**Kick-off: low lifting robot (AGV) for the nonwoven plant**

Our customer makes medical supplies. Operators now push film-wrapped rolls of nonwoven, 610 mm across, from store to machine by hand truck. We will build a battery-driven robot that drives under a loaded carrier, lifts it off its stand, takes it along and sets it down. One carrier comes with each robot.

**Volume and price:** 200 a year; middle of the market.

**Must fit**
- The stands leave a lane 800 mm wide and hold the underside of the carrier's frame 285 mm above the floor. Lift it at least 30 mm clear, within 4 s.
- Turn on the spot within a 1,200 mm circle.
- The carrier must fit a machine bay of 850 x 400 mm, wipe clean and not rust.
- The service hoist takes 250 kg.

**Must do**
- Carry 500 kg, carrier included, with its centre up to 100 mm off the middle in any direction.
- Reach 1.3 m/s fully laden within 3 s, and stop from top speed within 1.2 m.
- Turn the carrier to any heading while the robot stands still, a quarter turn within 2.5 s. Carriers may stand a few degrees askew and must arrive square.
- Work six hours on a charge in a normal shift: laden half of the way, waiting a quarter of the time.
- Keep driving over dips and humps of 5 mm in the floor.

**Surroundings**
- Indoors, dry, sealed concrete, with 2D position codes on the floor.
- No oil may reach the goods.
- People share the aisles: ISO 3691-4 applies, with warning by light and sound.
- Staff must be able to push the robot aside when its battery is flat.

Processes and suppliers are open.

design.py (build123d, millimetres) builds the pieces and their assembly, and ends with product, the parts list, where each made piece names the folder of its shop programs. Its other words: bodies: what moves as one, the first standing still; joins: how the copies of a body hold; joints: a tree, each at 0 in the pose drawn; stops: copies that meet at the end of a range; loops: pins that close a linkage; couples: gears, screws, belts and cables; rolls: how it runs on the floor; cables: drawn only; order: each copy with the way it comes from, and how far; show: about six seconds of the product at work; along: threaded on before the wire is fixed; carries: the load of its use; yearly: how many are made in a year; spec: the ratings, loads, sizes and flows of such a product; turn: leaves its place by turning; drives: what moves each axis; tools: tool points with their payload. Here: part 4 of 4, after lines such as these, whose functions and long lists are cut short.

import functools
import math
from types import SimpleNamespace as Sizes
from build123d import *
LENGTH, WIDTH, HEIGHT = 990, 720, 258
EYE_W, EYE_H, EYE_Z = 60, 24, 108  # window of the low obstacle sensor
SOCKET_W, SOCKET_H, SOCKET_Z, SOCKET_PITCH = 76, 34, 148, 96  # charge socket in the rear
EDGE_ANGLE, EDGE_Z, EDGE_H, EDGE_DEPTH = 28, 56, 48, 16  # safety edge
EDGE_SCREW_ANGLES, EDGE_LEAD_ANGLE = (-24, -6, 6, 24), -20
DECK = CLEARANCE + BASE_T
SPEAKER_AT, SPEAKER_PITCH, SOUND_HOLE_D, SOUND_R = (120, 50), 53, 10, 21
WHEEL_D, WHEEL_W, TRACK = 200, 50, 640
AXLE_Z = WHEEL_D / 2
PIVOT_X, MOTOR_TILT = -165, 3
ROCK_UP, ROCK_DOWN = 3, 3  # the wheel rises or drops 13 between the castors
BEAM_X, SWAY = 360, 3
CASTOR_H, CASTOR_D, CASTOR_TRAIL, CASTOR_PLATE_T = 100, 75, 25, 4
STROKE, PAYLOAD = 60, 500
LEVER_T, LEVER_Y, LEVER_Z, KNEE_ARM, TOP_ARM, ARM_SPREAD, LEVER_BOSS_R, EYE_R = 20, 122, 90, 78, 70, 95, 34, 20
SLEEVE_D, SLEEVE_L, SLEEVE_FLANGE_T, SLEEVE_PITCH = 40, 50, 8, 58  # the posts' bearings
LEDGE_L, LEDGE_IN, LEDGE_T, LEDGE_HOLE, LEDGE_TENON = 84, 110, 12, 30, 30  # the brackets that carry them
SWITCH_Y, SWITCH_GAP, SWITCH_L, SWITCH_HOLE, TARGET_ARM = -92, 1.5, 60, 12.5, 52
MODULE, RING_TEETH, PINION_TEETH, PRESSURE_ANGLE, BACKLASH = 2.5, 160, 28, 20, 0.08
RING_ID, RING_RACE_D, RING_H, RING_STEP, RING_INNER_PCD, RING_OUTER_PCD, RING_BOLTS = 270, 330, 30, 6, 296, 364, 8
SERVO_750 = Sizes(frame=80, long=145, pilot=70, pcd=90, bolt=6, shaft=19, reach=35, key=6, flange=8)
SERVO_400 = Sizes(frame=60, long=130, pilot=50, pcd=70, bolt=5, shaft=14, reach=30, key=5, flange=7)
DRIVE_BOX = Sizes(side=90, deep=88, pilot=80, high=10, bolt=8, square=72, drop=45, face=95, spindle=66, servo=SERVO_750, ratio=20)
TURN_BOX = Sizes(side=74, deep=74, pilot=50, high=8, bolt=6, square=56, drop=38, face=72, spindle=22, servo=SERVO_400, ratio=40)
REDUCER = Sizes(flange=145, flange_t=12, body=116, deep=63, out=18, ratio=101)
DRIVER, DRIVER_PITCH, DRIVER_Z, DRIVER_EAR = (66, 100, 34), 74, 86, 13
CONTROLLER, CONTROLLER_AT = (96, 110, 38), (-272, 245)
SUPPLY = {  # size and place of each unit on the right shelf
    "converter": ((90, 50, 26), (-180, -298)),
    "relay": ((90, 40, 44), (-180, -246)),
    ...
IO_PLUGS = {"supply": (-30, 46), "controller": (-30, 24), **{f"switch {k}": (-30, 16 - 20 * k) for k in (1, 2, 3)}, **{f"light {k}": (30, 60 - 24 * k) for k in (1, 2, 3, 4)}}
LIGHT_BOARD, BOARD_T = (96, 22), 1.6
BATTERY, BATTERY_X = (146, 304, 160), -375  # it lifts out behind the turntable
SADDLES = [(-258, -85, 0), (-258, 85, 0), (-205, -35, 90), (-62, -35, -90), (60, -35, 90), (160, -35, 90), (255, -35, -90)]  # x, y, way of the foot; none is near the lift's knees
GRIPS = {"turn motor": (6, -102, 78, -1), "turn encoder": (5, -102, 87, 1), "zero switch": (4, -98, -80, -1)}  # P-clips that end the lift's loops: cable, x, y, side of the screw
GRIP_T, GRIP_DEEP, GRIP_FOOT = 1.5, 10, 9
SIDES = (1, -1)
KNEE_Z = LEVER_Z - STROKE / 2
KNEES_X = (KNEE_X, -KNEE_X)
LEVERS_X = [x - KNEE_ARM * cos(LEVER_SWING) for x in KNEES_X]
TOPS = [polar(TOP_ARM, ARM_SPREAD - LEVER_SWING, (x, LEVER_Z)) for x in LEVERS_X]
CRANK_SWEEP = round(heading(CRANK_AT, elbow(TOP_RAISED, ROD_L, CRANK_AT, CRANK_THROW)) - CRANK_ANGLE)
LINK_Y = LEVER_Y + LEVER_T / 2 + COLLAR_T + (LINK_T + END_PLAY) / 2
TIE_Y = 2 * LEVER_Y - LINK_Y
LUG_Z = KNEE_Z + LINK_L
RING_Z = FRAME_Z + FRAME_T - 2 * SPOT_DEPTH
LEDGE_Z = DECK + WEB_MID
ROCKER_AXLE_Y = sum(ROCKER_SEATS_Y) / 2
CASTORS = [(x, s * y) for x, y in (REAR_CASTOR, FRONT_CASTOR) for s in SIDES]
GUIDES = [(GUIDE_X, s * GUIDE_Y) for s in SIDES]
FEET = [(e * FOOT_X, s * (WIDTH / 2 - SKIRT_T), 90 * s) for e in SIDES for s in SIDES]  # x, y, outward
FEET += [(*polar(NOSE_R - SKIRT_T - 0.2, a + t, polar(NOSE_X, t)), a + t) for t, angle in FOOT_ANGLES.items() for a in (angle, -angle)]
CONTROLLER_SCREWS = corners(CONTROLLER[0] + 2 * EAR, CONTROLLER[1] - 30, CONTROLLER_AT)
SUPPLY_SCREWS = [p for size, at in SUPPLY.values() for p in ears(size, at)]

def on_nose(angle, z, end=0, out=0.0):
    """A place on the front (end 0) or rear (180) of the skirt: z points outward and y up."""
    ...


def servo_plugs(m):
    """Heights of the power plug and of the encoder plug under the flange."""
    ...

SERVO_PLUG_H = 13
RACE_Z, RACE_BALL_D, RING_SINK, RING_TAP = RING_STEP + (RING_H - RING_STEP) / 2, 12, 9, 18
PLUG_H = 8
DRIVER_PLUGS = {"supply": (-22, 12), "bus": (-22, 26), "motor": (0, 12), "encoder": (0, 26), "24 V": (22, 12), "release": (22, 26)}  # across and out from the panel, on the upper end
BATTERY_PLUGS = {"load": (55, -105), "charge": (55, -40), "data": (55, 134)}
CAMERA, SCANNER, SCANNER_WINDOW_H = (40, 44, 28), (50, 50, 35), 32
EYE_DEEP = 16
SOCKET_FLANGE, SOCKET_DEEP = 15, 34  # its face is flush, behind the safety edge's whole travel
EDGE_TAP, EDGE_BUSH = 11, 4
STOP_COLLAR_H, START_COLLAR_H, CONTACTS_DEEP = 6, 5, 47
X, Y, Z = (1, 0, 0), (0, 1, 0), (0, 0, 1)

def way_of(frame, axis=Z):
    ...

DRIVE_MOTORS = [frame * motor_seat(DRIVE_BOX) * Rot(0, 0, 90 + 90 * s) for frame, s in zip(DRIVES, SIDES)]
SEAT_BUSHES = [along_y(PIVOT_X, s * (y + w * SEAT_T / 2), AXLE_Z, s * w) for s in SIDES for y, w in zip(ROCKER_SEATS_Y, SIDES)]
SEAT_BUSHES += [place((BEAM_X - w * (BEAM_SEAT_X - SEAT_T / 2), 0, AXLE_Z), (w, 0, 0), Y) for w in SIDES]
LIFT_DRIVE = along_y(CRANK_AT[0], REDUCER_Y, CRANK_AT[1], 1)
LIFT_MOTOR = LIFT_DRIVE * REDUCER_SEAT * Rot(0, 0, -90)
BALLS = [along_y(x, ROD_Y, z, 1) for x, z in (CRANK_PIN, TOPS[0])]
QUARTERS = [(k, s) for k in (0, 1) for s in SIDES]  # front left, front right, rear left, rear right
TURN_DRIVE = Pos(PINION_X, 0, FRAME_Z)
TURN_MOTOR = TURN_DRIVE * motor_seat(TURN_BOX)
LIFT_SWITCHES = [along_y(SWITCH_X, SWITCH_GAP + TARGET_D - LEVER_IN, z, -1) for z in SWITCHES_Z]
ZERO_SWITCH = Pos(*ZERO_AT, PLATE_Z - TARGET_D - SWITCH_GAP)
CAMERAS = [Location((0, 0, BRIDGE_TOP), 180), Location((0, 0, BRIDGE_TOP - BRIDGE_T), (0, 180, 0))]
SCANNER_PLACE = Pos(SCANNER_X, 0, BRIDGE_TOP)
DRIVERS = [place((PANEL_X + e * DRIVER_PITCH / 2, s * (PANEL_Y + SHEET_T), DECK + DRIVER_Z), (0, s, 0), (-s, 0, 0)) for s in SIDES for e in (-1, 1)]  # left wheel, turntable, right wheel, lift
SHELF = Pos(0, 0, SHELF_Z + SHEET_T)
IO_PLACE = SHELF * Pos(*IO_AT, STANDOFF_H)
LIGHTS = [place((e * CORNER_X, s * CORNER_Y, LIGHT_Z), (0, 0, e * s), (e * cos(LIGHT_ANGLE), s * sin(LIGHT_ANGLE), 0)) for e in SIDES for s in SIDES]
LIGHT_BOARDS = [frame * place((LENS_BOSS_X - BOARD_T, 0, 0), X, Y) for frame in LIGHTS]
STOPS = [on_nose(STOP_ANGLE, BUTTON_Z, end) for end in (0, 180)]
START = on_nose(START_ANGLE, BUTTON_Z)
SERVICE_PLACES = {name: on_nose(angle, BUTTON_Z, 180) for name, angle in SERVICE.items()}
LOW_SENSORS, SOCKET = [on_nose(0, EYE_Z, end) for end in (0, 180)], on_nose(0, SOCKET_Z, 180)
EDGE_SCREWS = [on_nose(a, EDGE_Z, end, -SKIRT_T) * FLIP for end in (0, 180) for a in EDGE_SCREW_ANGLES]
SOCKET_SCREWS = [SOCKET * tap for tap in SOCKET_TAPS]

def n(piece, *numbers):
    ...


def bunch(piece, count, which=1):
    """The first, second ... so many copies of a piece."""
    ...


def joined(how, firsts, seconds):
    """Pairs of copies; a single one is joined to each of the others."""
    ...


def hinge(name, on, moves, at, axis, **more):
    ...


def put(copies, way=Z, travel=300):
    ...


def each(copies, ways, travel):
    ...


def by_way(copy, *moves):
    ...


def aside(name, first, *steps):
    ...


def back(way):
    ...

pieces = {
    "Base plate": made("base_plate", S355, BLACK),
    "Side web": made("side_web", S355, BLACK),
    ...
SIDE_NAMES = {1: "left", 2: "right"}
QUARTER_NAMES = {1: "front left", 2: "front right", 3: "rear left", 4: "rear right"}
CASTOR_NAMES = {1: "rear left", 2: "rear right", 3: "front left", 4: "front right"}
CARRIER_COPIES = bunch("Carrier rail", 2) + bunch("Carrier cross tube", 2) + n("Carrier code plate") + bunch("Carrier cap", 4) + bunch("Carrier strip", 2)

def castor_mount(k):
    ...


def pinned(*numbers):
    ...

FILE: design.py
bodies = {
    "chassis": n("Base plate"),
    **{f"{side} rocker": [f"{piece}-{k}" for piece in ("Rocker arm", "Rocker axle", "Drive gearbox", "Drive motor")] + bunch("Gearbox screw", 4, k) + bunch("Motor screw", 4, k) + castor_mount(k) for k, side in SIDE_NAMES.items()},
    **{f"{side} wheel": n("Wheel hub", k) + n("Tyre", k) + n("Drive gearbox output", k) + bunch("Wheel screw", 6, k) for k, side in SIDE_NAMES.items()},
    **{f"{side} drive rotor": n("Drive motor rotor", k) + n("Drive gearbox input", k) for k, side in SIDE_NAMES.items()},
    "castor beam": n("Castor beam") + n("Beam axle") + castor_mount(3) + castor_mount(4),
    **{f"{name} swivel": n("Castor fork", k) for k, name in CASTOR_NAMES.items()},
    **{f"{name} castor": n("Castor wheels", k) for k, name in CASTOR_NAMES.items()},
    "crank": n("Crank") + n("Lift reducer output") + bunch("Crank screw", 6) + n("Crank pin") + n("Crank pin screw") + n("Rod bearing inner ring", 1),
    "lift rotor": n("Lift motor rotor") + n("Lift reducer input"),
    "connecting rod": n("Connecting rod") + bunch("Rod bearing outer ring", 2),
    "front lever": n("Torque tube", 1) + n("Lift lever", 1, 2) + n("Tube bush", 1, 2) + pinned(1, 2, 9) + n("Rod cheek") + n("Rod pin") + n("Rod shim") + n("Link circlip", 12) + n("Rod bearing inner ring", 2),
    "rear lever": n("Torque tube", 2) + n("Lift lever", 3, 4) + n("Tube bush", 3, 4) + pinned(3, 4, 10, 11) + n("Lift target screw"),
    **{f"{side} tie rod": n("Tie rod", k) + n("Link bush", 8 + k, 10 + k) for k, side in SIDE_NAMES.items()},
    **{f"{name} link": n("Lift link", k) + n("Link bush", k, 4 + k) for k, name in QUARTER_NAMES.items()},
    "lift frame": n("Lift frame") + bunch("Frame lug", 4) + bunch("Lug screw", 8) + pinned(5, 6, 7, 8) + bunch("Guide post", 2) + bunch("Post screw", 8) + bunch("Ring dowel", 2) + n("Slewing bearing inner ring") + bunch("Ring screw", RING_BOLTS)
    + n("Turn gearbox") + bunch("Turn gearbox screw", 4) + n("Turn motor") + bunch("Turn motor screw", 4) + n("Proximity switch", 3) + n("Switch nut", 5, 6)
    + n("Pinion guard") + bunch("Guard screw", 2) + n("Camera window") + bunch("Window screw", 3),
    "pinion": n("Pinion") + n("Pinion circlip") + n("Turn gearbox output"),
    "turn rotor": n("Turn motor rotor") + n("Turn gearbox input"),
    "turntable": n("Turntable plate") + n("Slewing bearing gear ring") + bunch("Plate screw", RING_BOLTS) + n("Zero target screw") + CARRIER_COPIES + n("Bagged roll") + n("Lot slip"),
}

joins = [
    # MIG fillet welds
    *joined("weld", n("Base plate"), bunch("Side web", 2) + n("Bulkhead") + n("Battery stop") + bunch("Nose rib", 2) + bunch("Outrigger", 2)),
    *joined("weld", bunch("Side web", 2), bunch("Guide bracket", 2)),
    *joined("weld", bunch("Side web", 2), n("Bulkhead")),
    *joined("weld", bunch("Side web", 2), bunch("Outrigger", 2)),
    *joined("weld", bunch("Rocker arm", 2), n("Castor pad", 1, 2)),
    *joined("weld", n("Castor beam"), n("Castor pad", 3, 4)),
    *joined("weld", bunch("Torque tube", 2), bunch("Lift lever", 4)),
    *joined("weld", n("Torque tube"), n("Rod cheek")),
    # spot welds
    *joined("weld", n("Skirt"), bunch("Skirt foot", 8)),
    # TIG welds, ground flush; the last ones close the tubes' vents
    *joined("weld", bunch("Carrier rail", 2), bunch("Carrier cap", 4)),
    *[pair for rail in bunch("Carrier rail", 2) for pair in joined("weld", [rail], bunch("Carrier cross tube", 2))],
    *joined("weld", bunch("Carrier rail", 2), n("Carrier code plate")),
    # Press fits. A wrapped bush is sold oversize, and drawn at the size of its seat
    *joined("press", n("Base plate"), bunch("Seat dowel", 12) + bunch("Bracket dowel", 2)),
    *joined("press", n("Lift frame"), bunch("Ring dowel", 2)),
    *joined("press", bunch("Pivot seat", 6), bunch("Seat bush", 6)),
    *joined("press", bunch("Rocker arm", 2) + n("Castor beam"), bunch("Rocker axle", 2) + n("Beam axle")),
    *joined("press", bunch("Torque tube", 2), bunch("Tube bush", 4)),
    *joined("press", bunch("Lift lever", 4) + bunch("Frame lug", 4) + n("Lift lever", 2, 3, 4, 1), bunch("Link pin", 11) + n("Rod pin")),
    *joined("press", 2 * bunch("Lift link", 4) + 2 * bunch("Tie rod", 2), bunch("Link bush", 12)),
    *joined("press", n("Connecting rod"), bunch("Rod bearing outer ring", 2)),
    *joined("press", bunch("Cover tab", 4), bunch("Tab insert", 4)),  # knurled, and sunk in hot
    *joined("glue", bunch("Wheel hub", 2), bunch("Tyre", 2)),  # the tread is cast on the blasted, primed rim and bonds as it cures
    # circlips spring into their grooves
    *joined("snap", bunch("Link pin", 11) + n("Rod pin") + n("Turn gearbox output"), bunch("Link circlip", 12) + n("Pinion circlip")),
    # polyurethane adhesive
    *joined("glue", n("Skirt"), bunch("Light lens", 4) + bunch("Low obstacle sensor", 2)),
    *joined("glue", n("Cover"), bunch("Cover tab", 4) + n("Scanner bay")),
    # by their own adhesive
    *joined("glue", n("Battery strap") + bunch("Carrier rail", 2) + bunch("Driver panel", 2), n("Strap pad") + bunch("Carrier strip", 2) + bunch("Edge trim", 2)),
    *joined("rests", n("Turntable plate"), bunch("Carrier strip", 2)),
    *joined("rests", bunch("Carrier rail", 2), n("Bagged roll")),
    *joined("rests", n("Carrier rail", 2), n("Lot slip")),
]

PITCH_AXIS = (0, -1, 0)  # a positive turn raises what lies ahead of the hinge

joints = [
    *[hinge(f"{side} rocker", "chassis", f"{side} rocker", (PIVOT_X, s * ROCKER_AXLE_Y, AXLE_Z), PITCH_AXIS, range=[-ROCK_DOWN, ROCK_UP], holds_by="load") for side, s in zip(SIDE_NAMES.values(), SIDES)],
    *[hinge(f"{side} wheel", f"{side} rocker", f"{side} wheel", (0, s * TRACK / 2, AXLE_Z), Y) for side, s in zip(SIDE_NAMES.values(), SIDES)],
    *[hinge(f"{side} drive rotor", f"{side} rocker", f"{side} drive rotor", motor.position, way_of(motor)) for side, motor in zip(SIDE_NAMES.values(), DRIVE_MOTORS)],
    hinge("castor beam", "chassis", "castor beam", (BEAM_X, 0, AXLE_Z), X, range=[-SWAY, SWAY], holds_by="load"),
    *[hinge(f"{name} swivel", on, f"{name} swivel", (x, y, CASTOR_H), Z) for name, on, (x, y) in zip(CASTOR_NAMES.values(), ("left rocker", "right rocker", "castor beam", "castor beam"), CASTORS)],
    *[hinge(f"{name} castor", f"{name} swivel", f"{name} castor", (x - CASTOR_TRAIL, y, CASTOR_D / 2), Y) for name, (x, y) in zip(CASTOR_NAMES.values(), CASTORS)],
    # The crank stops short of both dead centres; past them the frame would go only 2 lower or 0.5 higher, so it has no hard stop.
    hinge("lift", "chassis", "crank", LIFT_DRIVE.position, PITCH_AXIS, range=[0, CRANK_SWEEP]),
    hinge("lift rotor", "chassis", "lift rotor", LIFT_MOTOR.position, Y),
    hinge("crank pin", "crank", "connecting rod", BALLS[0].position, PITCH_AXIS),  # both ends of the rod are spherical bearings that work as hinges
    *[hinge(f"{end} lever", "chassis", f"{end} lever", (x, 0, LEVER_Z), PITCH_AXIS) for end, x in zip(("front", "rear"), LEVERS_X)],
    *[hinge(f"{side} tie rod", "front lever", f"{side} tie rod", (TOPS[0][0], s * TIE_Y, TOPS[0][1]), PITCH_AXIS) for side, s in zip(SIDE_NAMES.values(), SIDES)],
    *[hinge(f"{name} knee", name.split()[0] + " lever", f"{name} link", (KNEES_X[k], s * LINK_Y, KNEE_Z), PITCH_AXIS) for name, (k, s) in zip(QUARTER_NAMES.values(), QUARTERS)],
    {"name": "guide", "type": "slide", "on": "chassis", "moves": "lift frame", "at": [*GUIDES[0], LEDGE_Z + LEDGE_T + SLEEVE_L / 2], "axis": list(Z), "range": [0, STROKE]},
    hinge("turn", "lift frame", "turntable", (0, 0, RING_Z + RACE_Z), Z),
    hinge("pinion", "lift frame", "pinion", TURN_DRIVE.position, Z),
    hinge("turn rotor", "lift frame", "turn rotor", TURN_MOTOR.position, X),
]

loops = [
    {"between": ["connecting rod", "front lever"], "at": list(BALLS[1].position), "axis": Y},
    *[{"between": [f"{side} tie rod", "rear lever"], "at": [TOPS[1][0], s * TIE_Y, TOPS[1][1]], "axis": Y} for side, s in zip(SIDE_NAMES.values(), SIDES)],
    *[{"between": [f"{name} link", "lift frame"], "at": [KNEES_X[k], s * LINK_Y, LUG_Z], "axis": Y} for name, (k, s) in zip(QUARTER_NAMES.values(), QUARTERS)],
]

TURN_RATIO = RING_TEETH / PINION_TEETH
couples = [
    *[{"follows": f"{side} drive rotor", "drive": f"{side} wheel", "ratio": s * DRIVE_BOX.ratio, "between": n("Drive gearbox input", k) + n("Drive gearbox output", k), "unit": True} for (k, side), s in zip(SIDE_NAMES.items(), SIDES)],
    {"follows": "lift rotor", "drive": "lift", "ratio": REDUCER.ratio, "between": n("Lift reducer input") + n("Lift reducer output"), "unit": True},
    {"follows": "pinion", "drive": "turn", "ratio": -TURN_RATIO, "between": n("Pinion") + n("Slewing bearing gear ring")},
    {"follows": "turn rotor", "drive": "pinion", "ratio": TURN_BOX.ratio, "between": n("Turn gearbox input") + n("Turn gearbox output"), "unit": True},
]

drives = [
    # 2.39 N m x 20 x 0.85; 143 rpm is 1.5 m/s
    *[{"joint": f"{side} wheel", "by": n("Drive motor", k) + n("Drive motor rotor", k), "rated": 40, "peak": 120, "speed": 860, "brake": True} for k, side in SIDE_NAMES.items()],
    # 2.39 N m x 101 x 0.8; the stroke takes 3 s
    {"joint": "lift", "by": n("Lift motor") + n("Lift motor rotor"), "rated": 190, "peak": 440, "speed": 55, "brake": True},
    # 1.27 N m x 40 x 0.8 x 160 / 28 x 0.95 is 220; the driver limits it. The brake holds 1.3 N m x 40 x 160 / 28, or 297
    {"joint": "turn", "by": n("Turn motor") + n("Turn motor rotor"), "rated": 150, "peak": 300, "speed": 60, "brake": True},
]

stops = [
    *[{"joint": f"{side} rocker", "at": at, "between": n("Rocker arm", k) + n(stop, k)} for k, side in SIDE_NAMES.items() for at, stop in ((ROCK_UP, "Buffer"), (-ROCK_DOWN, "Rocker stop"))],
    *[{"joint": "castor beam", "at": -s * SWAY, "between": n("Castor beam") + n("Buffer", 2 + k)} for k, s in zip(SIDE_NAMES, SIDES)],
]

DOWN, RIGHT = back(Z), back(Y)
OUT = {1: Y, 2: RIGHT, 3: Y, 4: RIGHT}  # outward, for the left and right copies


def castor_steps(k):
    return [put(n("Castor plate", k) + n("Castor fork", k) + n("Castor wheels", k), DOWN, 120), put(bunch("Castor screw, thread lock", 4, k), DOWN, 120)]


def seat_steps(k):
    way = way_of(SEAT_BUSHES[k - 1])
    return [aside(f"seat {k}", n("Pivot seat", k), put(n("Seat bush", k), way, 30)), put([f"@seat {k}"], back(way), 80)]


def motor_steps(motor, k, screws, frame):
    way = back(way_of(frame))
    return [put(n(motor, k) + n(motor + " rotor", k), way, 60), put(screws, way, 160)]


def gearbox(name, k=1):
    return n(name, k) + n(name + " input", k) + n(name + " output", k)


def bushed(name, link, bushes, way):
    return aside(name, link, put(bushes, way, 30))


def lever_steps(k):
    """A lever shaft is welded, and gets its bushes, pins, links and lugs; then it is hung on its two stubs."""
    pair = (2 * k - 1, 2 * k)
    cheek, target = ([put(n("Rod cheek"), Y, 120)], []) if k == 1 else ([], [put(n("Lift target screw"), Y, 30)])
    tops = each(n("Link pin", 9), [Y], 100) if k == 1 else each(n("Link pin", 10, 11), (RIGHT, Y), 100)
    links = [step for q in pair for step in (
        put(n("Link pin", q), OUT[q], 60),
        aside(f"lug {q}", n("Frame lug", q), put(n("Link pin", 4 + q), OUT[q], 60)),
        bushed(f"link {q}", n("Lift link", q), n("Link bush", q, 4 + q), OUT[q]),
        put([f"@link {q}"], OUT[q], 60),
        put([f"@lug {q}"], back(OUT[q]), 30),
        put(n("Link circlip", q, 4 + q), OUT[q], 30))]
    return [
        aside(f"lever {k}", n("Torque tube", k), *cheek, *each(bunch("Lift lever", 2, k), OUT.values(), 80), *each(bunch("Tube bush", 2, k), OUT.values(), 30), *tops, *target, *links),
        put([f"@lever {k}"]),
        *[step for q in pair for step in (put(n("Stub shaft", q), OUT[q], 60), put(bunch("Stub screw", 4, q), OUT[q], 60))],
    ]


def rocker_steps(k):
    out = OUT[k]
    return [
        aside(f"rocker {k}", n("Rocker arm", k), put(n("Castor pad", k), DOWN, 60), put(n("Rocker axle", k), back(out), 140), *castor_steps(k), put(gearbox("Drive gearbox", k), back(out), 60), put(bunch("Gearbox screw", 4, k), out, 60),
              *motor_steps("Drive motor", k, bunch("Motor screw", 4, k), DRIVE_MOTORS[k - 1]), *seat_steps(2 * k - 1), *seat_steps(2 * k)),
        by_way(f"@rocker {k}", (0, 0, 50), (0, 300 * out[1], 0)),
        put(bunch("Seat screw", 4, k)),
        aside(f"wheel {k}", n("Wheel hub", k), put(n("Tyre", k), out, 60)),  # the tread is cast in place
        put([f"@wheel {k}"], out, 100),
        put(bunch("Wheel screw", 6, k), out, 100),
    ]


def light_steps(k):
    inward = back(way_of(LIGHTS[k - 1], X))
    return [aside(f"light {k}", n("Light lens", k), put(n("Light board", k), inward, 30), put(bunch("Light screw", 2, k), inward, 30)), put([f"@light {k}"], inward, 60)]


def button_steps(button, head, k, frame):
    out = way_of(frame)
    return [put(n(f"{button} body", k) + n(f"{button} {head}", k), out, 40), *[by_way(f"{button} {piece}-{k}", [-far * v for v in out], (0, 0, 150)) for piece, far in (("nut", 14), ("contacts", 5))]]


def tab_steps(k):
    return [aside(f"tab {k}", n("Cover tab", k), put(n("Tab insert", k), Y if k < 3 else RIGHT, 20)), put([f"@tab {k}"], DOWN, 60)]


order = [
    {"put": n("Base plate")},
    put(n("Bulkhead") + n("Battery stop") + bunch("Nose rib", 2)),
    put(bunch("Side web", 2)),
    put(bunch("Outrigger", 2) + bunch("Guide bracket", 2)),
    put(bunch("Seat dowel", 12) + bunch("Bracket dowel", 2)),
    put(n("Lift bracket")),
    put(bunch("Bracket screw", 4), DOWN, 60),
    put(bunch("Lifting eye", 4)),
    *[put(n("Buffer stud", k) + n("Buffer", k)) for k in range(1, 5)],
    *[put(n("Rocker stop stud", k) + n("Rocker stop", k)) for k in SIDE_NAMES],
    put(bunch("Cable saddle", len(SADDLES)) + [f"{name.capitalize()} cable clip-1" for name in GRIPS]),
    put(bunch("Cable clip screw, thread lock", len(SADDLES) + len(GRIPS))),
    put(n("Speaker")),
    put(bunch("Speaker screw, thread lock", 4)),
    aside("limit switches", n("Switch bracket"), *[step for k in (1, 2) for step in (aside(f"switch {k}", n("Proximity switch", k), put(n("Switch nut", k), Y, 50)), put([f"@switch {k}"], Y, 60))], put(n("Switch nut", 3, 4), back(Y), 30)),
    put(["@limit switches"]),
    put(bunch("Switch bracket screw, thread lock", 2)),
    aside("cameras", n("Bridge", 1), put(n("Code camera", 1)), put(n("Code camera", 2), DOWN, 150), put(n("Optics screw", 1, 2)), put(n("Optics nut", 1, 2), DOWN, 150)),
    put(["@cameras"]),
    put(bunch("Bridge screw, thread lock", 4, 1)),
    aside("lift drive", gearbox("Lift reducer"), *motor_steps("Lift motor", 1, bunch("Motor screw", 4, 3), LIFT_MOTOR)),
    by_way("@lift drive", (0, -30, 0), (0, 0, 300)),
    put(bunch("Reducer screw", 6), back(Y), 400),
    put(n("Crank"), Y, 350),
    put(bunch("Crank screw", 6), Y, 350),
    *[step for k in (1, 2) for step in lever_steps(k)],
    *[bushed(f"tie rod {k}", n("Tie rod", k), n("Link bush", 8 + k, 10 + k), OUT[k]) for k in SIDE_NAMES],
    {**by_way("@tie rod 1", (0, -24, 0), (0, 0, 200)), "turn": {"at": [TOPS[1][0], TIE_Y, TOPS[1][1]], "axis": list(PITCH_AXIS), "angle": 12}},
    by_way("@tie rod 2", (0, 24, 0), (0, 0, 200)),
    put(n("Link circlip", 9, 11), Y, 12),
    put(n("Link circlip", 10), RIGHT, 12),
    aside("rod", n("Connecting rod"), *[put(n("Rod bearing outer ring", k) + n("Rod bearing inner ring", k), Y, 30) for k in (1, 2)]),
    put(["@rod"]),
    put(n("Rod shim")),
    put(n("Rod pin"), Y, 300),
    put(n("Link circlip", 12), RIGHT, 12),
    put(n("Crank pin"), Y, 350),
    put(n("Crank pin screw"), Y, 350),
    put(n("Crank guard"), Y, 350),
    put(bunch("Crank guard screw", 2), Y, 350),
    put(bunch("Guide bearing", 2)),
    put(bunch("Guide bearing screw", 4)),
    aside("frame", n("Lift frame"),
          put(bunch("Guide post", 2), DOWN, 60),
          put(bunch("Post screw", 8)),
          put(bunch("Ring dowel", 2)),
          aside("turn drive", gearbox("Turn gearbox"), *motor_steps("Turn motor", 1, bunch("Turn motor screw", 4), TURN_MOTOR)),
          put(["@turn drive"], DOWN, 100),
          put(bunch("Turn gearbox screw", 4)),
          put(n("Pinion")),
          put(n("Pinion circlip")),
          aside("zero switch", n("Proximity switch", 3), put(n("Switch nut", 5), Z, 40)),
          put(["@zero switch"]),
          put(n("Switch nut", 6), DOWN, 80)),
    # The posts lead the frame down onto its four lugs. The screws of posts and lugs are tightened there, before the slewing bearing covers them.
    put(["@frame"]),
    put(bunch("Lug screw", 8)),
    put(n("Slewing bearing inner ring") + n("Slewing bearing gear ring")),
    put(bunch("Ring screw", RING_BOLTS)),
    put(n("Pinion guard")),
    put(bunch("Guard screw", 2)),
    *[step for k in SIDE_NAMES for step in rocker_steps(k)],
    aside("beam", n("Castor beam"), put(n("Castor pad", 3, 4), DOWN, 60), put(n("Beam axle"), back(X), 80), *castor_steps(3), *castor_steps(4), *seat_steps(5), *seat_steps(6)),
    put(["@beam"]),
    put(bunch("Seat screw", 4, 3)),
    aside("scanner", n("Bridge", 2), put(n("Laser scanner") + n("Laser scanner window") + n("Laser scanner cap")), put(n("Optics screw", 3, 4)), put(n("Optics nut", 3, 4), DOWN, 150)),
    put(["@scanner"]),
    put(bunch("Bridge screw, thread lock", 4, 2)),
    *[aside(f"drivers {k}", n("Driver panel", k), put(bunch("Servo driver", 2, k), OUT[k], 100), put(bunch("Driver screw, thread lock", 4, k), OUT[k], 100), put(n("Edge trim", k), Z, 30)) for k in SIDE_NAMES],
    *[put([f"@drivers {k}"]) for k in SIDE_NAMES],
    put(bunch("Panel screw", 4)),
    *[by_way(shelf, (0, 30 * s, 0), (0, 0, 200)) for shelf, s in zip(n("Control shelf") + n("Power shelf"), SIDES)],
    put(bunch("Shelf screw", 6)),
    put(n("Main controller") + n("Converter") + n("Safety relay") + n("Branch fuse block") + n("Contactor") + n("Pre-charge module") + n("Main fuse")),
    put(bunch("Unit screw, thread lock", len(CONTROLLER_SCREWS + SUPPLY_SCREWS))),
    put(bunch("Standoff", 4)),
    put(n("IO board")),
    put(bunch("Roof post", 4)),
    put(bunch("Tray post", 4)),
    put(bunch("Cable tray", 2)),
    put(bunch("Tray screw, thread lock", 4)),
    *each(bunch("Tray bolt", 2), OUT.values(), 40),
    *each(bunch("Tray nut", 2), (RIGHT, Y), 15),
    put(n("Board roof")),
    put(bunch("Board screw", 4)),
    aside("skirt", n("Skirt"),
          put(bunch("Skirt foot", len(FEET)), DOWN, 60),
          *each(bunch("Safety edge", 2), (X, back(X)), 60),
          *each(bunch("Edge screw, thread lock", len(EDGE_SCREWS)), map(way_of, EDGE_SCREWS), 30),
          *each(bunch("Low obstacle sensor", 2), (back(X), X), 30),
          put(n("Charge socket"), X, 60),
          *each(bunch("Socket screw, thread lock", 2), map(way_of, SOCKET_SCREWS), 30),
          *[step for k in QUARTER_NAMES for step in light_steps(k)]),
    put(["@skirt"]),
    put(bunch("Foot screw, thread lock", len(FEET))),
    *[step for k, frame in enumerate(STOPS, 1) for step in button_steps("Emergency stop", "head", k, frame)],
    *button_steps("Start button", "cap", 1, START),
    *[step for (name, frame), head in zip(SERVICE_PLACES.items(), ("cap", "cap", "barrel")) for step in button_steps(name, head, 1, frame)],
    put(n("Camera window")),
    put(bunch("Window screw", 3)),
    aside("plate", n("Turntable plate"), put(n("Zero target screw"), DOWN, 30)),
    put(["@plate"]),
    put(bunch("Plate screw", RING_BOLTS)),
    # Cover and battery go in last, so they come out with the turntable in place.
    put(n("Battery")),
    aside("strap", n("Battery strap"), put(n("Strap pad"), DOWN, 60)),
    put(["@strap"]),
    put(bunch("Strap screw, thread lock", 2)),
    aside("cover", n("Cover"), put(n("Scanner bay"), DOWN, 80), *[step for k in QUARTER_NAMES for step in tab_steps(k)]),
    put(["@cover"]),
    *[put(bunch("Cover screw", 2, k), OUT[k], 40) for k in SIDE_NAMES],
    # The carrier and what lies on it are the load; they only rest on the plate.
    aside("carrier", n("Carrier rail", 1), put(bunch("Carrier cross tube", 2) + n("Carrier code plate")), put(n("Carrier rail", 2)), put(bunch("Carrier cap", 4)), put(bunch("Carrier strip", 2), DOWN, 20)),
    put(["@carrier"]),
    put(n("Bagged roll")),
    put(n("Lot slip")),
]

BEND = 3.2  # a cable's bend radius, in diameters


def port(frame, point=(0, 0, 0), way=Z, lead=20):
    """Where a cable leaves a plug, and its first bend."""
    at = (frame * Pos(*point)).position
    return [tuple(at), tuple(at + Vector(way_of(frame, way)) * lead)]


def terminal(name, along, side, lead=25):
    size, at = SUPPLY[name]
    return port(SHELF * Pos(*at), (along, side * (size[1] / 2 - 6), size[2] + 3), Z, lead)


def battery_port(name, along=0, lead=25):
    return port(Pos(BATTERY_X + along, 0, DECK), (*BATTERY_PLUGS[name], BATTERY[2] + 12), Z, lead)


def driver_port(k, name, lead=25, along=0):
    x, z = DRIVER_PLUGS[name]
    return port(DRIVERS[k - 1], (x + along, DRIVER[1] / 2 + PLUG_H, z), Y, lead)


def motor_port(frame, m, k, lead=25):
    return port(frame, (m.frame / 2 + SERVO_PLUG_H, 0, servo_plugs(m)[k]), X, lead)


def controller_port(along, up, side=-1, lead=20):
    return port(SHELF * Pos(*CONTROLLER_AT), (along, side * (CONTROLLER[1] / 2 + PLUG_H), 22 + up), (0, side, 0), lead)


def io_port(name, lead=25):
    return port(IO_PLACE, (*IO_PLUGS[name], BOARD_T), Z, lead)


def button_port(frame, along=0, block=1, lead=20):
    return port(frame, (along, 5 * block, -CONTACTS_DEEP), DOWN, lead)


def edge_port(end, lead=20):
    return port(on_nose(EDGE_LEAD_ANGLE, EDGE_Z, end), (0, 0, -EDGE_BUSH), DOWN, lead)


def optic_port(frame, size, up, along=0, lead=20):
    return port(frame, (-size[0] / 2 - PLUG_H, along, up), back(X), lead)


def fold(start, x, name):
    """A cable of the lift frame runs aft to x, down to the deck and forward through its clip; the loop opens as the frame rises."""
    d, clip_x, y, _ = GRIPS[name]
    top, low = start[-1][2], DECK + GRIP_T + d / 2
    return [start[0], (start[-1][0], y, top), (x, y, top), (x, y, low), (clip_x + GRIP_DEEP / 2 + BEND * d + 3, y, low)]


def cable(d, finish, start, corners_, end, moving=("chassis", 0)):
    """Straight runs and round bends from one port to another; moving names the body that carries the first so many bends."""
    points = [Vector(p) for p in (*start, *corners_, *reversed(end))]
    ways = [(b - a).normalized() for a, b in zip(points, points[1:])]
    through = [[moving[0], points[0], ways[0]]]
    for k, (corner, come, go) in enumerate(zip(points[1:], ways, ways[1:])):
        body, setback = moving[0] if k < moving[1] else "chassis", BEND * d * math.tan(math.radians(come.get_angle(go)) / 2)
        if setback > 1:
            through += [[body, corner - come * setback, come], [body, corner + go * setback, go]]
        else:
            through.append([body, corner, come])
    through.append(["chassis", points[-1], ways[-1]])
    return {"d": d, "finish": finish, "through": [[body, [round(v, 1) for v in at], [round(v, 3) for v in way]] for body, at, way in through]}


POWER, RETURN, MOTOR, SIGNAL, SAFETY = "red rubber", "black rubber", "orange rubber", "grey rubber", "yellow rubber"

# Battery rail, 48 V, 60 A lasting and 120 A for 10 s: battery, slow 60 A fuse and contactor, on 10 mm2. A 7.5 A fuse beside it guards the 1.5 mm2 leads
#   of the converter and the pre-charge module. The rail is live while the battery is plugged in; the start button wakes the converter.
# Drive rail, 48 V, 60 A: from the contactor to the branch fuses, and from each fuse to one driver. A wheel has 35 A on 2 x 4 mm2 FEP wire (45 A), and draws
#   18 A rated and 49 A for 3 s; lift and turntable have 20 A on 2 x 2.5 mm2 (35 A). Both wheels at their peak draw 98 A; the lift never runs together with them.
#   The pre-charge module fills the drivers' capacitors through 22 ohms, and only then closes the contactor.
# Control rail, 24 V, 8 A, of which 4.5 A are used: from the converter to the safety relay, the brake release switch, all four drivers, and the IO board, which
#   feeds the controller, the lights and the switches. It stays live in a stop, so the drivers go on reading their encoders.
# Drivers 1 to 4 run the left wheel, the turntable, the right wheel and the lift. Each motor cable holds three phases and the pair of the brake, which the
#   driver switches from its 24 V; each encoder has a shielded cable of its own. One chain carries CAN and safe torque off through all four.
# The stop buttons and the scanner's stop outputs go in two channels to the safety relay, the safety edges as 8k2 loops. It drops the contactor and the torque,
#   and all four brakes set; only the reset button closes it again. The scanner's field grows with the speed, to 1.2 m at 1.5 m/s, where the brakes need 0.8 m.
#   The robot reverses only to dock, at 0.05 m/s; the rear low sensor then stops it, and the edge backs that up.
# The key switch opens the safety relay and lifts the two wheel brakes, so that the robot can be pushed; with a flat battery it is fed from the rescue socket.
# The controller feeds and reads the two cameras, the scanner and both low sensors, reads the battery's management board, and drives the speaker.
# The IO board reads the three proximity switches and switches the four lights, pin for pin. The battery keeps the charge socket dead until it is docked.
# Cables lie in the two trays and under saddles on the deck, well clear of the lift's knees, and pass through no laser-cut opening. All that sits in the skirt
#   is plugged. Ties bundle the cables, and are not drawn
cables = [
    cable(7, POWER, battery_port("load", -7, 31), [], terminal("fuse", -16, 1, 22)),  # 48 V: battery plus to the fuses
    cable(7, POWER, terminal("fuse", -16, -1, 19), [], terminal("contactor", -12, -1, 29)),  # 48 V: 60 A fuse to the contactor
    cable(7, POWER, terminal("contactor", 12, 1, 28), [], terminal("branches", -34, -1, 20)),  # 48 V: contactor to the branch fuses
    cable(7, RETURN, battery_port("load", 7, 24), [], terminal("branches", -34, 1, 35)),  # 48 V: battery minus to the return bar
    cable(8, RETURN, terminal("branches", 34, -1, 36), [(-90, -240, 205), (135, -240, 205)], driver_port(3, "supply", 42)),  # 48 V, 35 A: right wheel driver
    cable(7, RETURN, terminal("branches", 20, -1, 31), [(-100, -255, 200), (165, -255, 200)], driver_port(4, "supply", 37)),  # 48 V, 20 A: lift driver
    cable(8, RETURN, terminal("branches", 4, 1, 15), [(-195, -200, 220), (-240, -200, 220), (-240, -140, 220), (-240, -140, 50), (-240, 145, 50), (-240, 145, 205), (-240, 215, 205), (235, 215, 205), (235, 260, 205)], driver_port(1, "supply", 36)),  # 48 V, 35 A: left wheel driver
    cable(7, RETURN, terminal("branches", 18, 1, 19), [(-195, -205, 225), (-250, -205, 225), (-250, -155, 225), (-250, -155, 55), (-250, 145, 55), (-250, 145, 205), (-250, 225, 205), (205, 265, 205), (220, 265, 215), (240, 265, 215)], driver_port(2, "supply", 25)),  # 48 V, 20 A: turn driver
    cable(4, POWER, terminal("fuse", 18, -1, 22), [], terminal("converter", -34, 1, 27)),  # 48 V, 7.5 A: converter plus
    cable(4, RETURN, terminal("branches", -16, 1, 18), [(-200, -250, 210), (-200, -270, 210)], terminal("converter", -24, 1, 9)),  # 48 V: converter minus
    cable(4, POWER, terminal("fuse", 6, -1, 12), [(-260, -215, 205)], terminal("pre-charge", 10, 1, 18)),  # 48 V, 7.5 A: pre-charge in
    cable(4, POWER, terminal("pre-charge", 10, -1, 24), [(-255, -235, 205)], terminal("branches", -18, -1, 24)),  # 48 V: pre-charge out to the branch fuses
    cable(8, RETURN, port(SOCKET, (20, SOCKET_H / 2, 7 - SOCKET_DEEP), Y, 21), [(-450, -30, 200)], port(Pos(BATTERY_X - 13, 0, DECK), (*BATTERY_PLUGS["charge"], BATTERY[2] + 6), back(X), 12)),  # charge: socket to the battery
    cable(4, RETURN, terminal("converter", -10, -1, 27), [], terminal("relay", -5, -1, 15)),  # 24 V: safety relay
    cable(5, RETURN, terminal("converter", -10, 1, 22), [(-235, -265, 210), (-235, -265, 170), (-235, -145, 170), (-235, -145, 50), (-275, -145, 50), (-275, 140, 50), (-275, 140, 150), (-255, 140, 210), (-255, 240, 210)], io_port("supply", 25)),  # 24 V: IO board
    cable(5, RETURN, io_port("controller", 25), [(-230, 325, 185)], controller_port(14, 0, 1, 16)),  # 24 V and RS-485: controller
    cable(5, RETURN, terminal("converter", 34, 1, 19), [(-110, -265, 205), (170, -265, 205)], driver_port(3, "24 V", 31, -4)),  # 24 V: logic and brake of the right wheel driver
    cable(5, RETURN, driver_port(3, "24 V", 32, 4), [], driver_port(4, "24 V", 24)),  # 24 V: on to the lift driver
    cable(5, RETURN, terminal("converter", 4, 1, 10), [(-200, -280, 215), (-240, -280, 215), (-240, -280, 170), (-240, -150, 170), (-240, -150, 45), (-280, -150, 45), (-270, 135, 45), (-270, 135, 190), (-230, 135, 190), (-230, 185, 190), (-160, 185, 190), (-120, 225, 190), (90, 265, 190), (110, 265, 210), (135, 265, 210)], driver_port(1, "24 V", 28, 4)),  # 24 V: logic and brake of the left wheel driver
    cable(5, RETURN, driver_port(1, "24 V", 10, -4), [(175, 300, 205)], driver_port(2, "24 V", 13)),  # 24 V: on to the turn driver
    cable(4, RETURN, terminal("converter", -34, -1, 18), [(-290, -300, 185)], button_port(SERVICE_PLACES["Brake release switch"], -12, 1, 18)),  # 24 V: brake release switch
    cable(4, RETURN, button_port(SERVICE_PLACES["Rescue socket"], 0, -1, 13), [], button_port(SERVICE_PLACES["Brake release switch"], -12, -1, 13)),  # 24 V: rescue socket to the brake release switch
    cable(4, RETURN, button_port(SERVICE_PLACES["Brake release switch"], 0, 1, 24), [(-345, -215, 165), (-140, -215, 165), (-110, -215, 195), (160, -240, 195), (160, -255, 210), (160, -295, 210)], driver_port(3, "release", 9)),  # 24 V: release of the right wheel's brake
    cable(4, RETURN, button_port(SERVICE_PLACES["Brake release switch"], 0, -1, 9), [(-385, -175, 165), (-280, -175, 165), (-280, -135, 165), (-280, -135, 115), (-280, 135, 115), (-280, 135, 170), (-280, 180, 170), (-200, 180, 170), (-175, 180, 195), (-140, 215, 195), (150, 240, 195), (150, 260, 215), (150, 275, 215)], driver_port(1, "release", 12)),  # 24 V: release of the left wheel's brake
    cable(3, RETURN, port(LIGHT_BOARDS[0], (0, 0, 0), DOWN, 15), [(290, 290, 200), (290, 260, 200), (-110, 260, 200)], io_port("light 1", 19)),  # 24 V: front left light
    cable(3, RETURN, port(LIGHT_BOARDS[1], (0, 0, 0), DOWN, 15), [(290, -285, 130), (290, -260, 130), (260, -260, 70), (260, -35, 70), (315, -15, 70), (315, 75, 60), (270, 75, 60), (270, 260, 60), (270, 260, 195), (-75, 260, 195)], io_port("light 2", 25)),  # 24 V: front right light
    cable(3, RETURN, port(LIGHT_BOARDS[2], (0, 0, 0), DOWN, 15), [(-320, 305, 165), (-120, 305, 165), (-120, 250, 185)], io_port("light 3", 19)),  # 24 V: rear left light
    cable(3, RETURN, port(LIGHT_BOARDS[3], (0, 0, 0), DOWN, 24), [(-355, -270, 165), (-355, -180, 165), (-255, -180, 165), (-255, -150, 165), (-255, -150, 55), (-255, 140, 55), (-255, 140, 180), (-255, 175, 180), (-215, 175, 180), (-200, 185, 180), (-150, 185, 180)], io_port("light 4", 19)),  # 24 V: rear right light
    cable(7, MOTOR, motor_port(DRIVE_MOTORS[0], SERVO_750, 0, 59), [], driver_port(1, "motor", 43), ("left rocker", 1)),  # motor and brake: left wheel
    cable(7, MOTOR, motor_port(DRIVE_MOTORS[1], SERVO_750, 0, 59), [], driver_port(3, "motor", 43), ("right rocker", 1)),  # motor and brake: right wheel
    cable(7, MOTOR, motor_port(LIFT_MOTOR, SERVO_750, 0, 21), [], driver_port(4, "motor", 34)),  # motor and brake: lift
    cable(6, MOTOR, fold(motor_port(TURN_MOTOR, SERVO_400, 0), -162, "turn motor"), [(-80, 30, 40), (-260, 30, 40), (-260, 140, 40), (-260, 140, 165), (-260, 180, 165), (-200, 180, 165), (-155, 180, 190), (-120, 215, 190), (120, 265, 190), (140, 265, 210), (170, 265, 210), (195, 290, 210)], driver_port(2, "motor", 30), ("lift frame", 2)),  # motor and brake: turn
    cable(5, SIGNAL, motor_port(DRIVE_MOTORS[0], SERVO_750, 1, 54), [], driver_port(1, "encoder", 46), ("left rocker", 1)),  # encoder: left wheel
    cable(5, SIGNAL, motor_port(DRIVE_MOTORS[1], SERVO_750, 1, 54), [], driver_port(3, "encoder", 46), ("right rocker", 1)),  # encoder: right wheel
    cable(5, SIGNAL, motor_port(LIFT_MOTOR, SERVO_750, 1, 16), [(255, -285, 210)], driver_port(4, "encoder", 31)),  # encoder: lift
    cable(5, SIGNAL, fold(motor_port(TURN_MOTOR, SERVO_400, 1), -162, "turn encoder"), [(-75, 65, 45), (-75, -50, 45), (150, -50, 45), (150, 70, 45), (225, 70, 60), (225, 140, 60), (260, 175, 60), (260, 270, 60), (260, 270, 215)], driver_port(2, "encoder", 40), ("lift frame", 2)),  # encoder: turn
    cable(4, SIGNAL, controller_port(36, 5, -1, 30), [(-270, 150, 165), (-270, 185, 165), (-225, 185, 165), (-205, 185, 185), (-150, 185, 185), (-120, 215, 185), (155, 215, 185), (155, 270, 185), (195, 270, 185), (195, 270, 215)], driver_port(1, "bus", 36, 4)),  # CAN: controller to driver 1
    cable(4, SIGNAL, driver_port(1, "bus", 12, -4), [(205, 285, 195), (255, 285, 195)], driver_port(2, "bus", 12, 4)),  # CAN and safe torque off: driver 1 to 2
    cable(4, SIGNAL, driver_port(2, "bus", 9, -4), [(265, 290, 210), (265, 265, 210), (265, 265, 60), (265, 70, 60), (310, 70, 60), (310, -40, 60), (265, -40, 60), (265, -270, 60), (265, -270, 215)], driver_port(4, "bus", 33, 4)),  # CAN and safe torque off: driver 2 to 4
    cable(4, SIGNAL, driver_port(4, "bus", 12, -4), [(215, -285, 195), (165, -285, 195)], driver_port(3, "bus", 12, 4)),  # CAN and safe torque off: driver 4 to 3
    cable(4, SIGNAL, driver_port(3, "bus", 6, -4), [(140, -275, 220), (140, -245, 220), (140, -245, 190), (-120, -245, 190), (-120, -245, 220)], terminal("relay", 35, -1, 15)),  # safe torque off: driver 3 to the relay
    cable(4, SAFETY, terminal("relay", -25, -1, 15), [(-230, -270, 220)], terminal("pre-charge", -2, -1, 9)),  # safety: relay to the pre-charge coil
    cable(4, SAFETY, terminal("pre-charge", -12, -1, 26), [], terminal("contactor", 0, -1, 14)),  # safety: pre-charge contact to the contactor coil
    cable(4, SAFETY, terminal("contactor", 12, -1, 10), [], terminal("relay", -35, -1, 18)),  # safety: contactor's mirror contact
    cable(4, SAFETY, button_port(STOPS[0], 0, 1, 9), [(280, -260, 190), (-120, -260, 190), (-120, -260, 220)], terminal("relay", 25, -1, 15)),  # safety: front stop button
    cable(4, SAFETY, button_port(STOPS[1], 0, 1, 42), [(-345, 185, 165), (-275, 185, 165), (-275, 150, 165), (-265, 150, 50), (-265, -135, 50), (-265, -135, 210), (-230, -135, 210), (-230, -190, 210)], terminal("relay", -15, 1, 18)),  # safety: rear stop button
    cable(4, SAFETY, edge_port(0, 9), [(430, -205, 40), (430, -255, 40), (260, -255, 40), (260, -270, 80), (260, -270, 195), (220, -260, 195), (-115, -260, 195), (-115, -260, 225)], terminal("relay", 35, 1, 15)),  # safety: front edge
    cable(4, SAFETY, edge_port(180, 24), [(-400, 180, 170), (-285, 180, 170), (-285, 140, 170), (-285, 140, 120), (-285, -145, 120), (-245, -145, 120), (-245, -145, 170), (-245, -235, 170), (-245, -235, 215)], terminal("relay", -5, 1, 15)),  # safety: rear edge
    cable(4, SAFETY, optic_port(SCANNER_PLACE, SCANNER, 10, -3, 15), [(385, -45, 105), (385, -45, 60), (270, -45, 60), (270, -265, 60), (270, -265, 185), (-120, -230, 185), (-120, -230, 215)], terminal("relay", 25, 1, 21)),  # safety: scanner's two stop outputs
    cable(4, SAFETY, button_port(SERVICE_PLACES["Reset button"], 0, 1, 6), [(-390, 180, 165), (-280, 180, 165), (-280, 140, 165), (-280, 140, 55), (-280, 90, 55), (-260, 70, 55), (-260, -150, 55), (-260, -150, 205), (-230, -150, 205), (-230, -185, 205)], terminal("relay", 5, 1, 21)),  # safety: reset button
    cable(4, SAFETY, button_port(SERVICE_PLACES["Brake release switch"], 12, 1, 30), [(-290, -250, 220)], terminal("relay", -15, -1, 15)),  # safety: NC contact of the brake release switch
    cable(4, SIGNAL, fold(port(ZERO_SWITCH, (0, 0, -SWITCH_L), DOWN, 16), -140, "zero switch"), [(-85, -35, 50), (-250, -35, 40), (-250, 25, 45), (-250, 155, 45), (-250, 155, 165)], io_port("switch 3", 22), ("lift frame", 2)),  # signal: zero switch
    cable(4, SIGNAL, port(LIFT_SWITCHES[0], (0, 0, -SWITCH_L), DOWN, 9), [(-180, -15, 40), (-245, -15, 40), (-245, 25, 45), (-245, 150, 45), (-245, 150, 170), (-215, 180, 170), (-215, 180, 200), (-215, 200, 200)], io_port("switch 1", 28)),  # signal: lower lift switch
    cable(4, SIGNAL, port(LIFT_SWITCHES[1], (0, 0, -SWITCH_L), DOWN, 15), [(-160, -30, 40), (-160, 25, 40), (-265, 25, 40), (-265, 150, 40), (-235, 150, 40), (-235, 150, 195), (-235, 170, 195)], io_port("switch 2", 22)),  # signal: upper lift switch
    cable(5, SIGNAL, optic_port(CAMERAS[0], CAMERA, 14, 0, 22), [(25, -50, 105), (25, -50, 40), (-275, -50, 40), (-275, 145, 40)], controller_port(0, -5, -1, 37)),  # signal: carrier camera
    cable(5, SIGNAL, optic_port(CAMERAS[1], CAMERA, 14, 0, 22), [(30, -45, 75), (30, -45, 40), (-270, -45, 40), (-270, 150, 40), (-270, 150, 155)], controller_port(12, -5, -1, 7)),  # signal: floor camera
    cable(5, SIGNAL, optic_port(SCANNER_PLACE, SCANNER, 10, 3, 13), [(380, -40, 105), (380, -40, 55), (-5, -40, 55), (-20, -40, 40), (-255, -40, 40), (-255, 10, 40), (-255, 25, 45), (-255, 155, 45), (-255, 155, 160)], controller_port(24, -5, -1, 7)),  # signal: laser scanner
    cable(4, SIGNAL, port(LOW_SENSORS[0], (0, 0, -EYE_DEEP), DOWN, 39), [(380, -35, 80), (380, -35, 50), (350, -35, 50), (335, -50, 50), (-215, -50, 50), (-230, -50, 60), (-255, -50, 60), (-255, 40, 60), (-265, 75, 60), (-265, 90, 55), (-265, 135, 55), (-265, 135, 165)], controller_port(12, 5, -1, 24)),  # signal: front low sensor
    cable(4, SIGNAL, port(LOW_SENSORS[1], (-EYE_W / 2 - 8, 0, -EYE_DEEP / 2 - 3), back(X), 33), [(-455, 175, 130), (-355, 175, 130), (-355, 175, 160)], controller_port(-24, 5, -1, 15)),  # signal: rear low sensor
    cable(4, SIGNAL, button_port(START, 0, 1, 6), [(380, 85, 95), (380, 85, 65), (310, 85, 65), (310, -35, 65), (265, -35, 65), (265, -265, 65), (265, -265, 180), (195, -265, 180), (175, -265, 200), (-120, -265, 200)], terminal("converter", 34, -1, 15)),  # signal: start button
    cable(4, SIGNAL, battery_port("data", 0, 15), [(-320, 160, 220)], controller_port(-36, 5, -1, 12)),  # signal: battery management
    cable(3, SIGNAL, port(Pos(*SPEAKER_AT, DECK), (0, -22.5, 26), back(Y), 62), [(90, -50, 55), (-215, -50, 55), (-215, -30, 55), (-245, 0, 55), (-245, 140, 55), (-245, 140, 170)], controller_port(-12, -5, -1, 56)),  # signal: speaker
]

product = {
    "name": "Warehouse lifting AGV robot",
    "yearly": 200,
    "pieces": pieces,
    "bodies": bodies,
    "joins": joins,
    "joints": joints,
    "loops": loops,
    "couples": couples,
    "drives": drives,
    "stops": stops,
    "cables": cables,
    "order": order,
    "rolls": {"along": X, "wheels": [[f"{side} wheel", f"Tyre-{k}"] for k, side in SIDE_NAMES.items()] + [[f"{name} castor", f"Castor wheels-{k}"] for k, name in CASTOR_NAMES.items()]},
    "tools": [{"on": "Turntable plate-1", "at": [0, 0, HEIGHT], "payload_kg": PAYLOAD}],
    "carries": [{"on": ["Turntable plate-1"], "newtons": round(9.81 * PAYLOAD)}],
    # The six hours are those of a shift that runs laden half of the way and waits a quarter of the time; always laden and at full speed it is under four.
    "spec": {"grams": 200000, "volts": 48, "run_hours": 6},
    "show": [
        {"light": True, "seconds": 0.4},
        {"move": {"lift": CRANK_SWEEP}, "seconds": 1.4},
        {"move": {"roll": 900}, "seconds": 1.8},
        {"move": {"turn": 90}, "seconds": 1.4},
        {"move": {"lift": 0}, "seconds": 1.2},
    ],
}
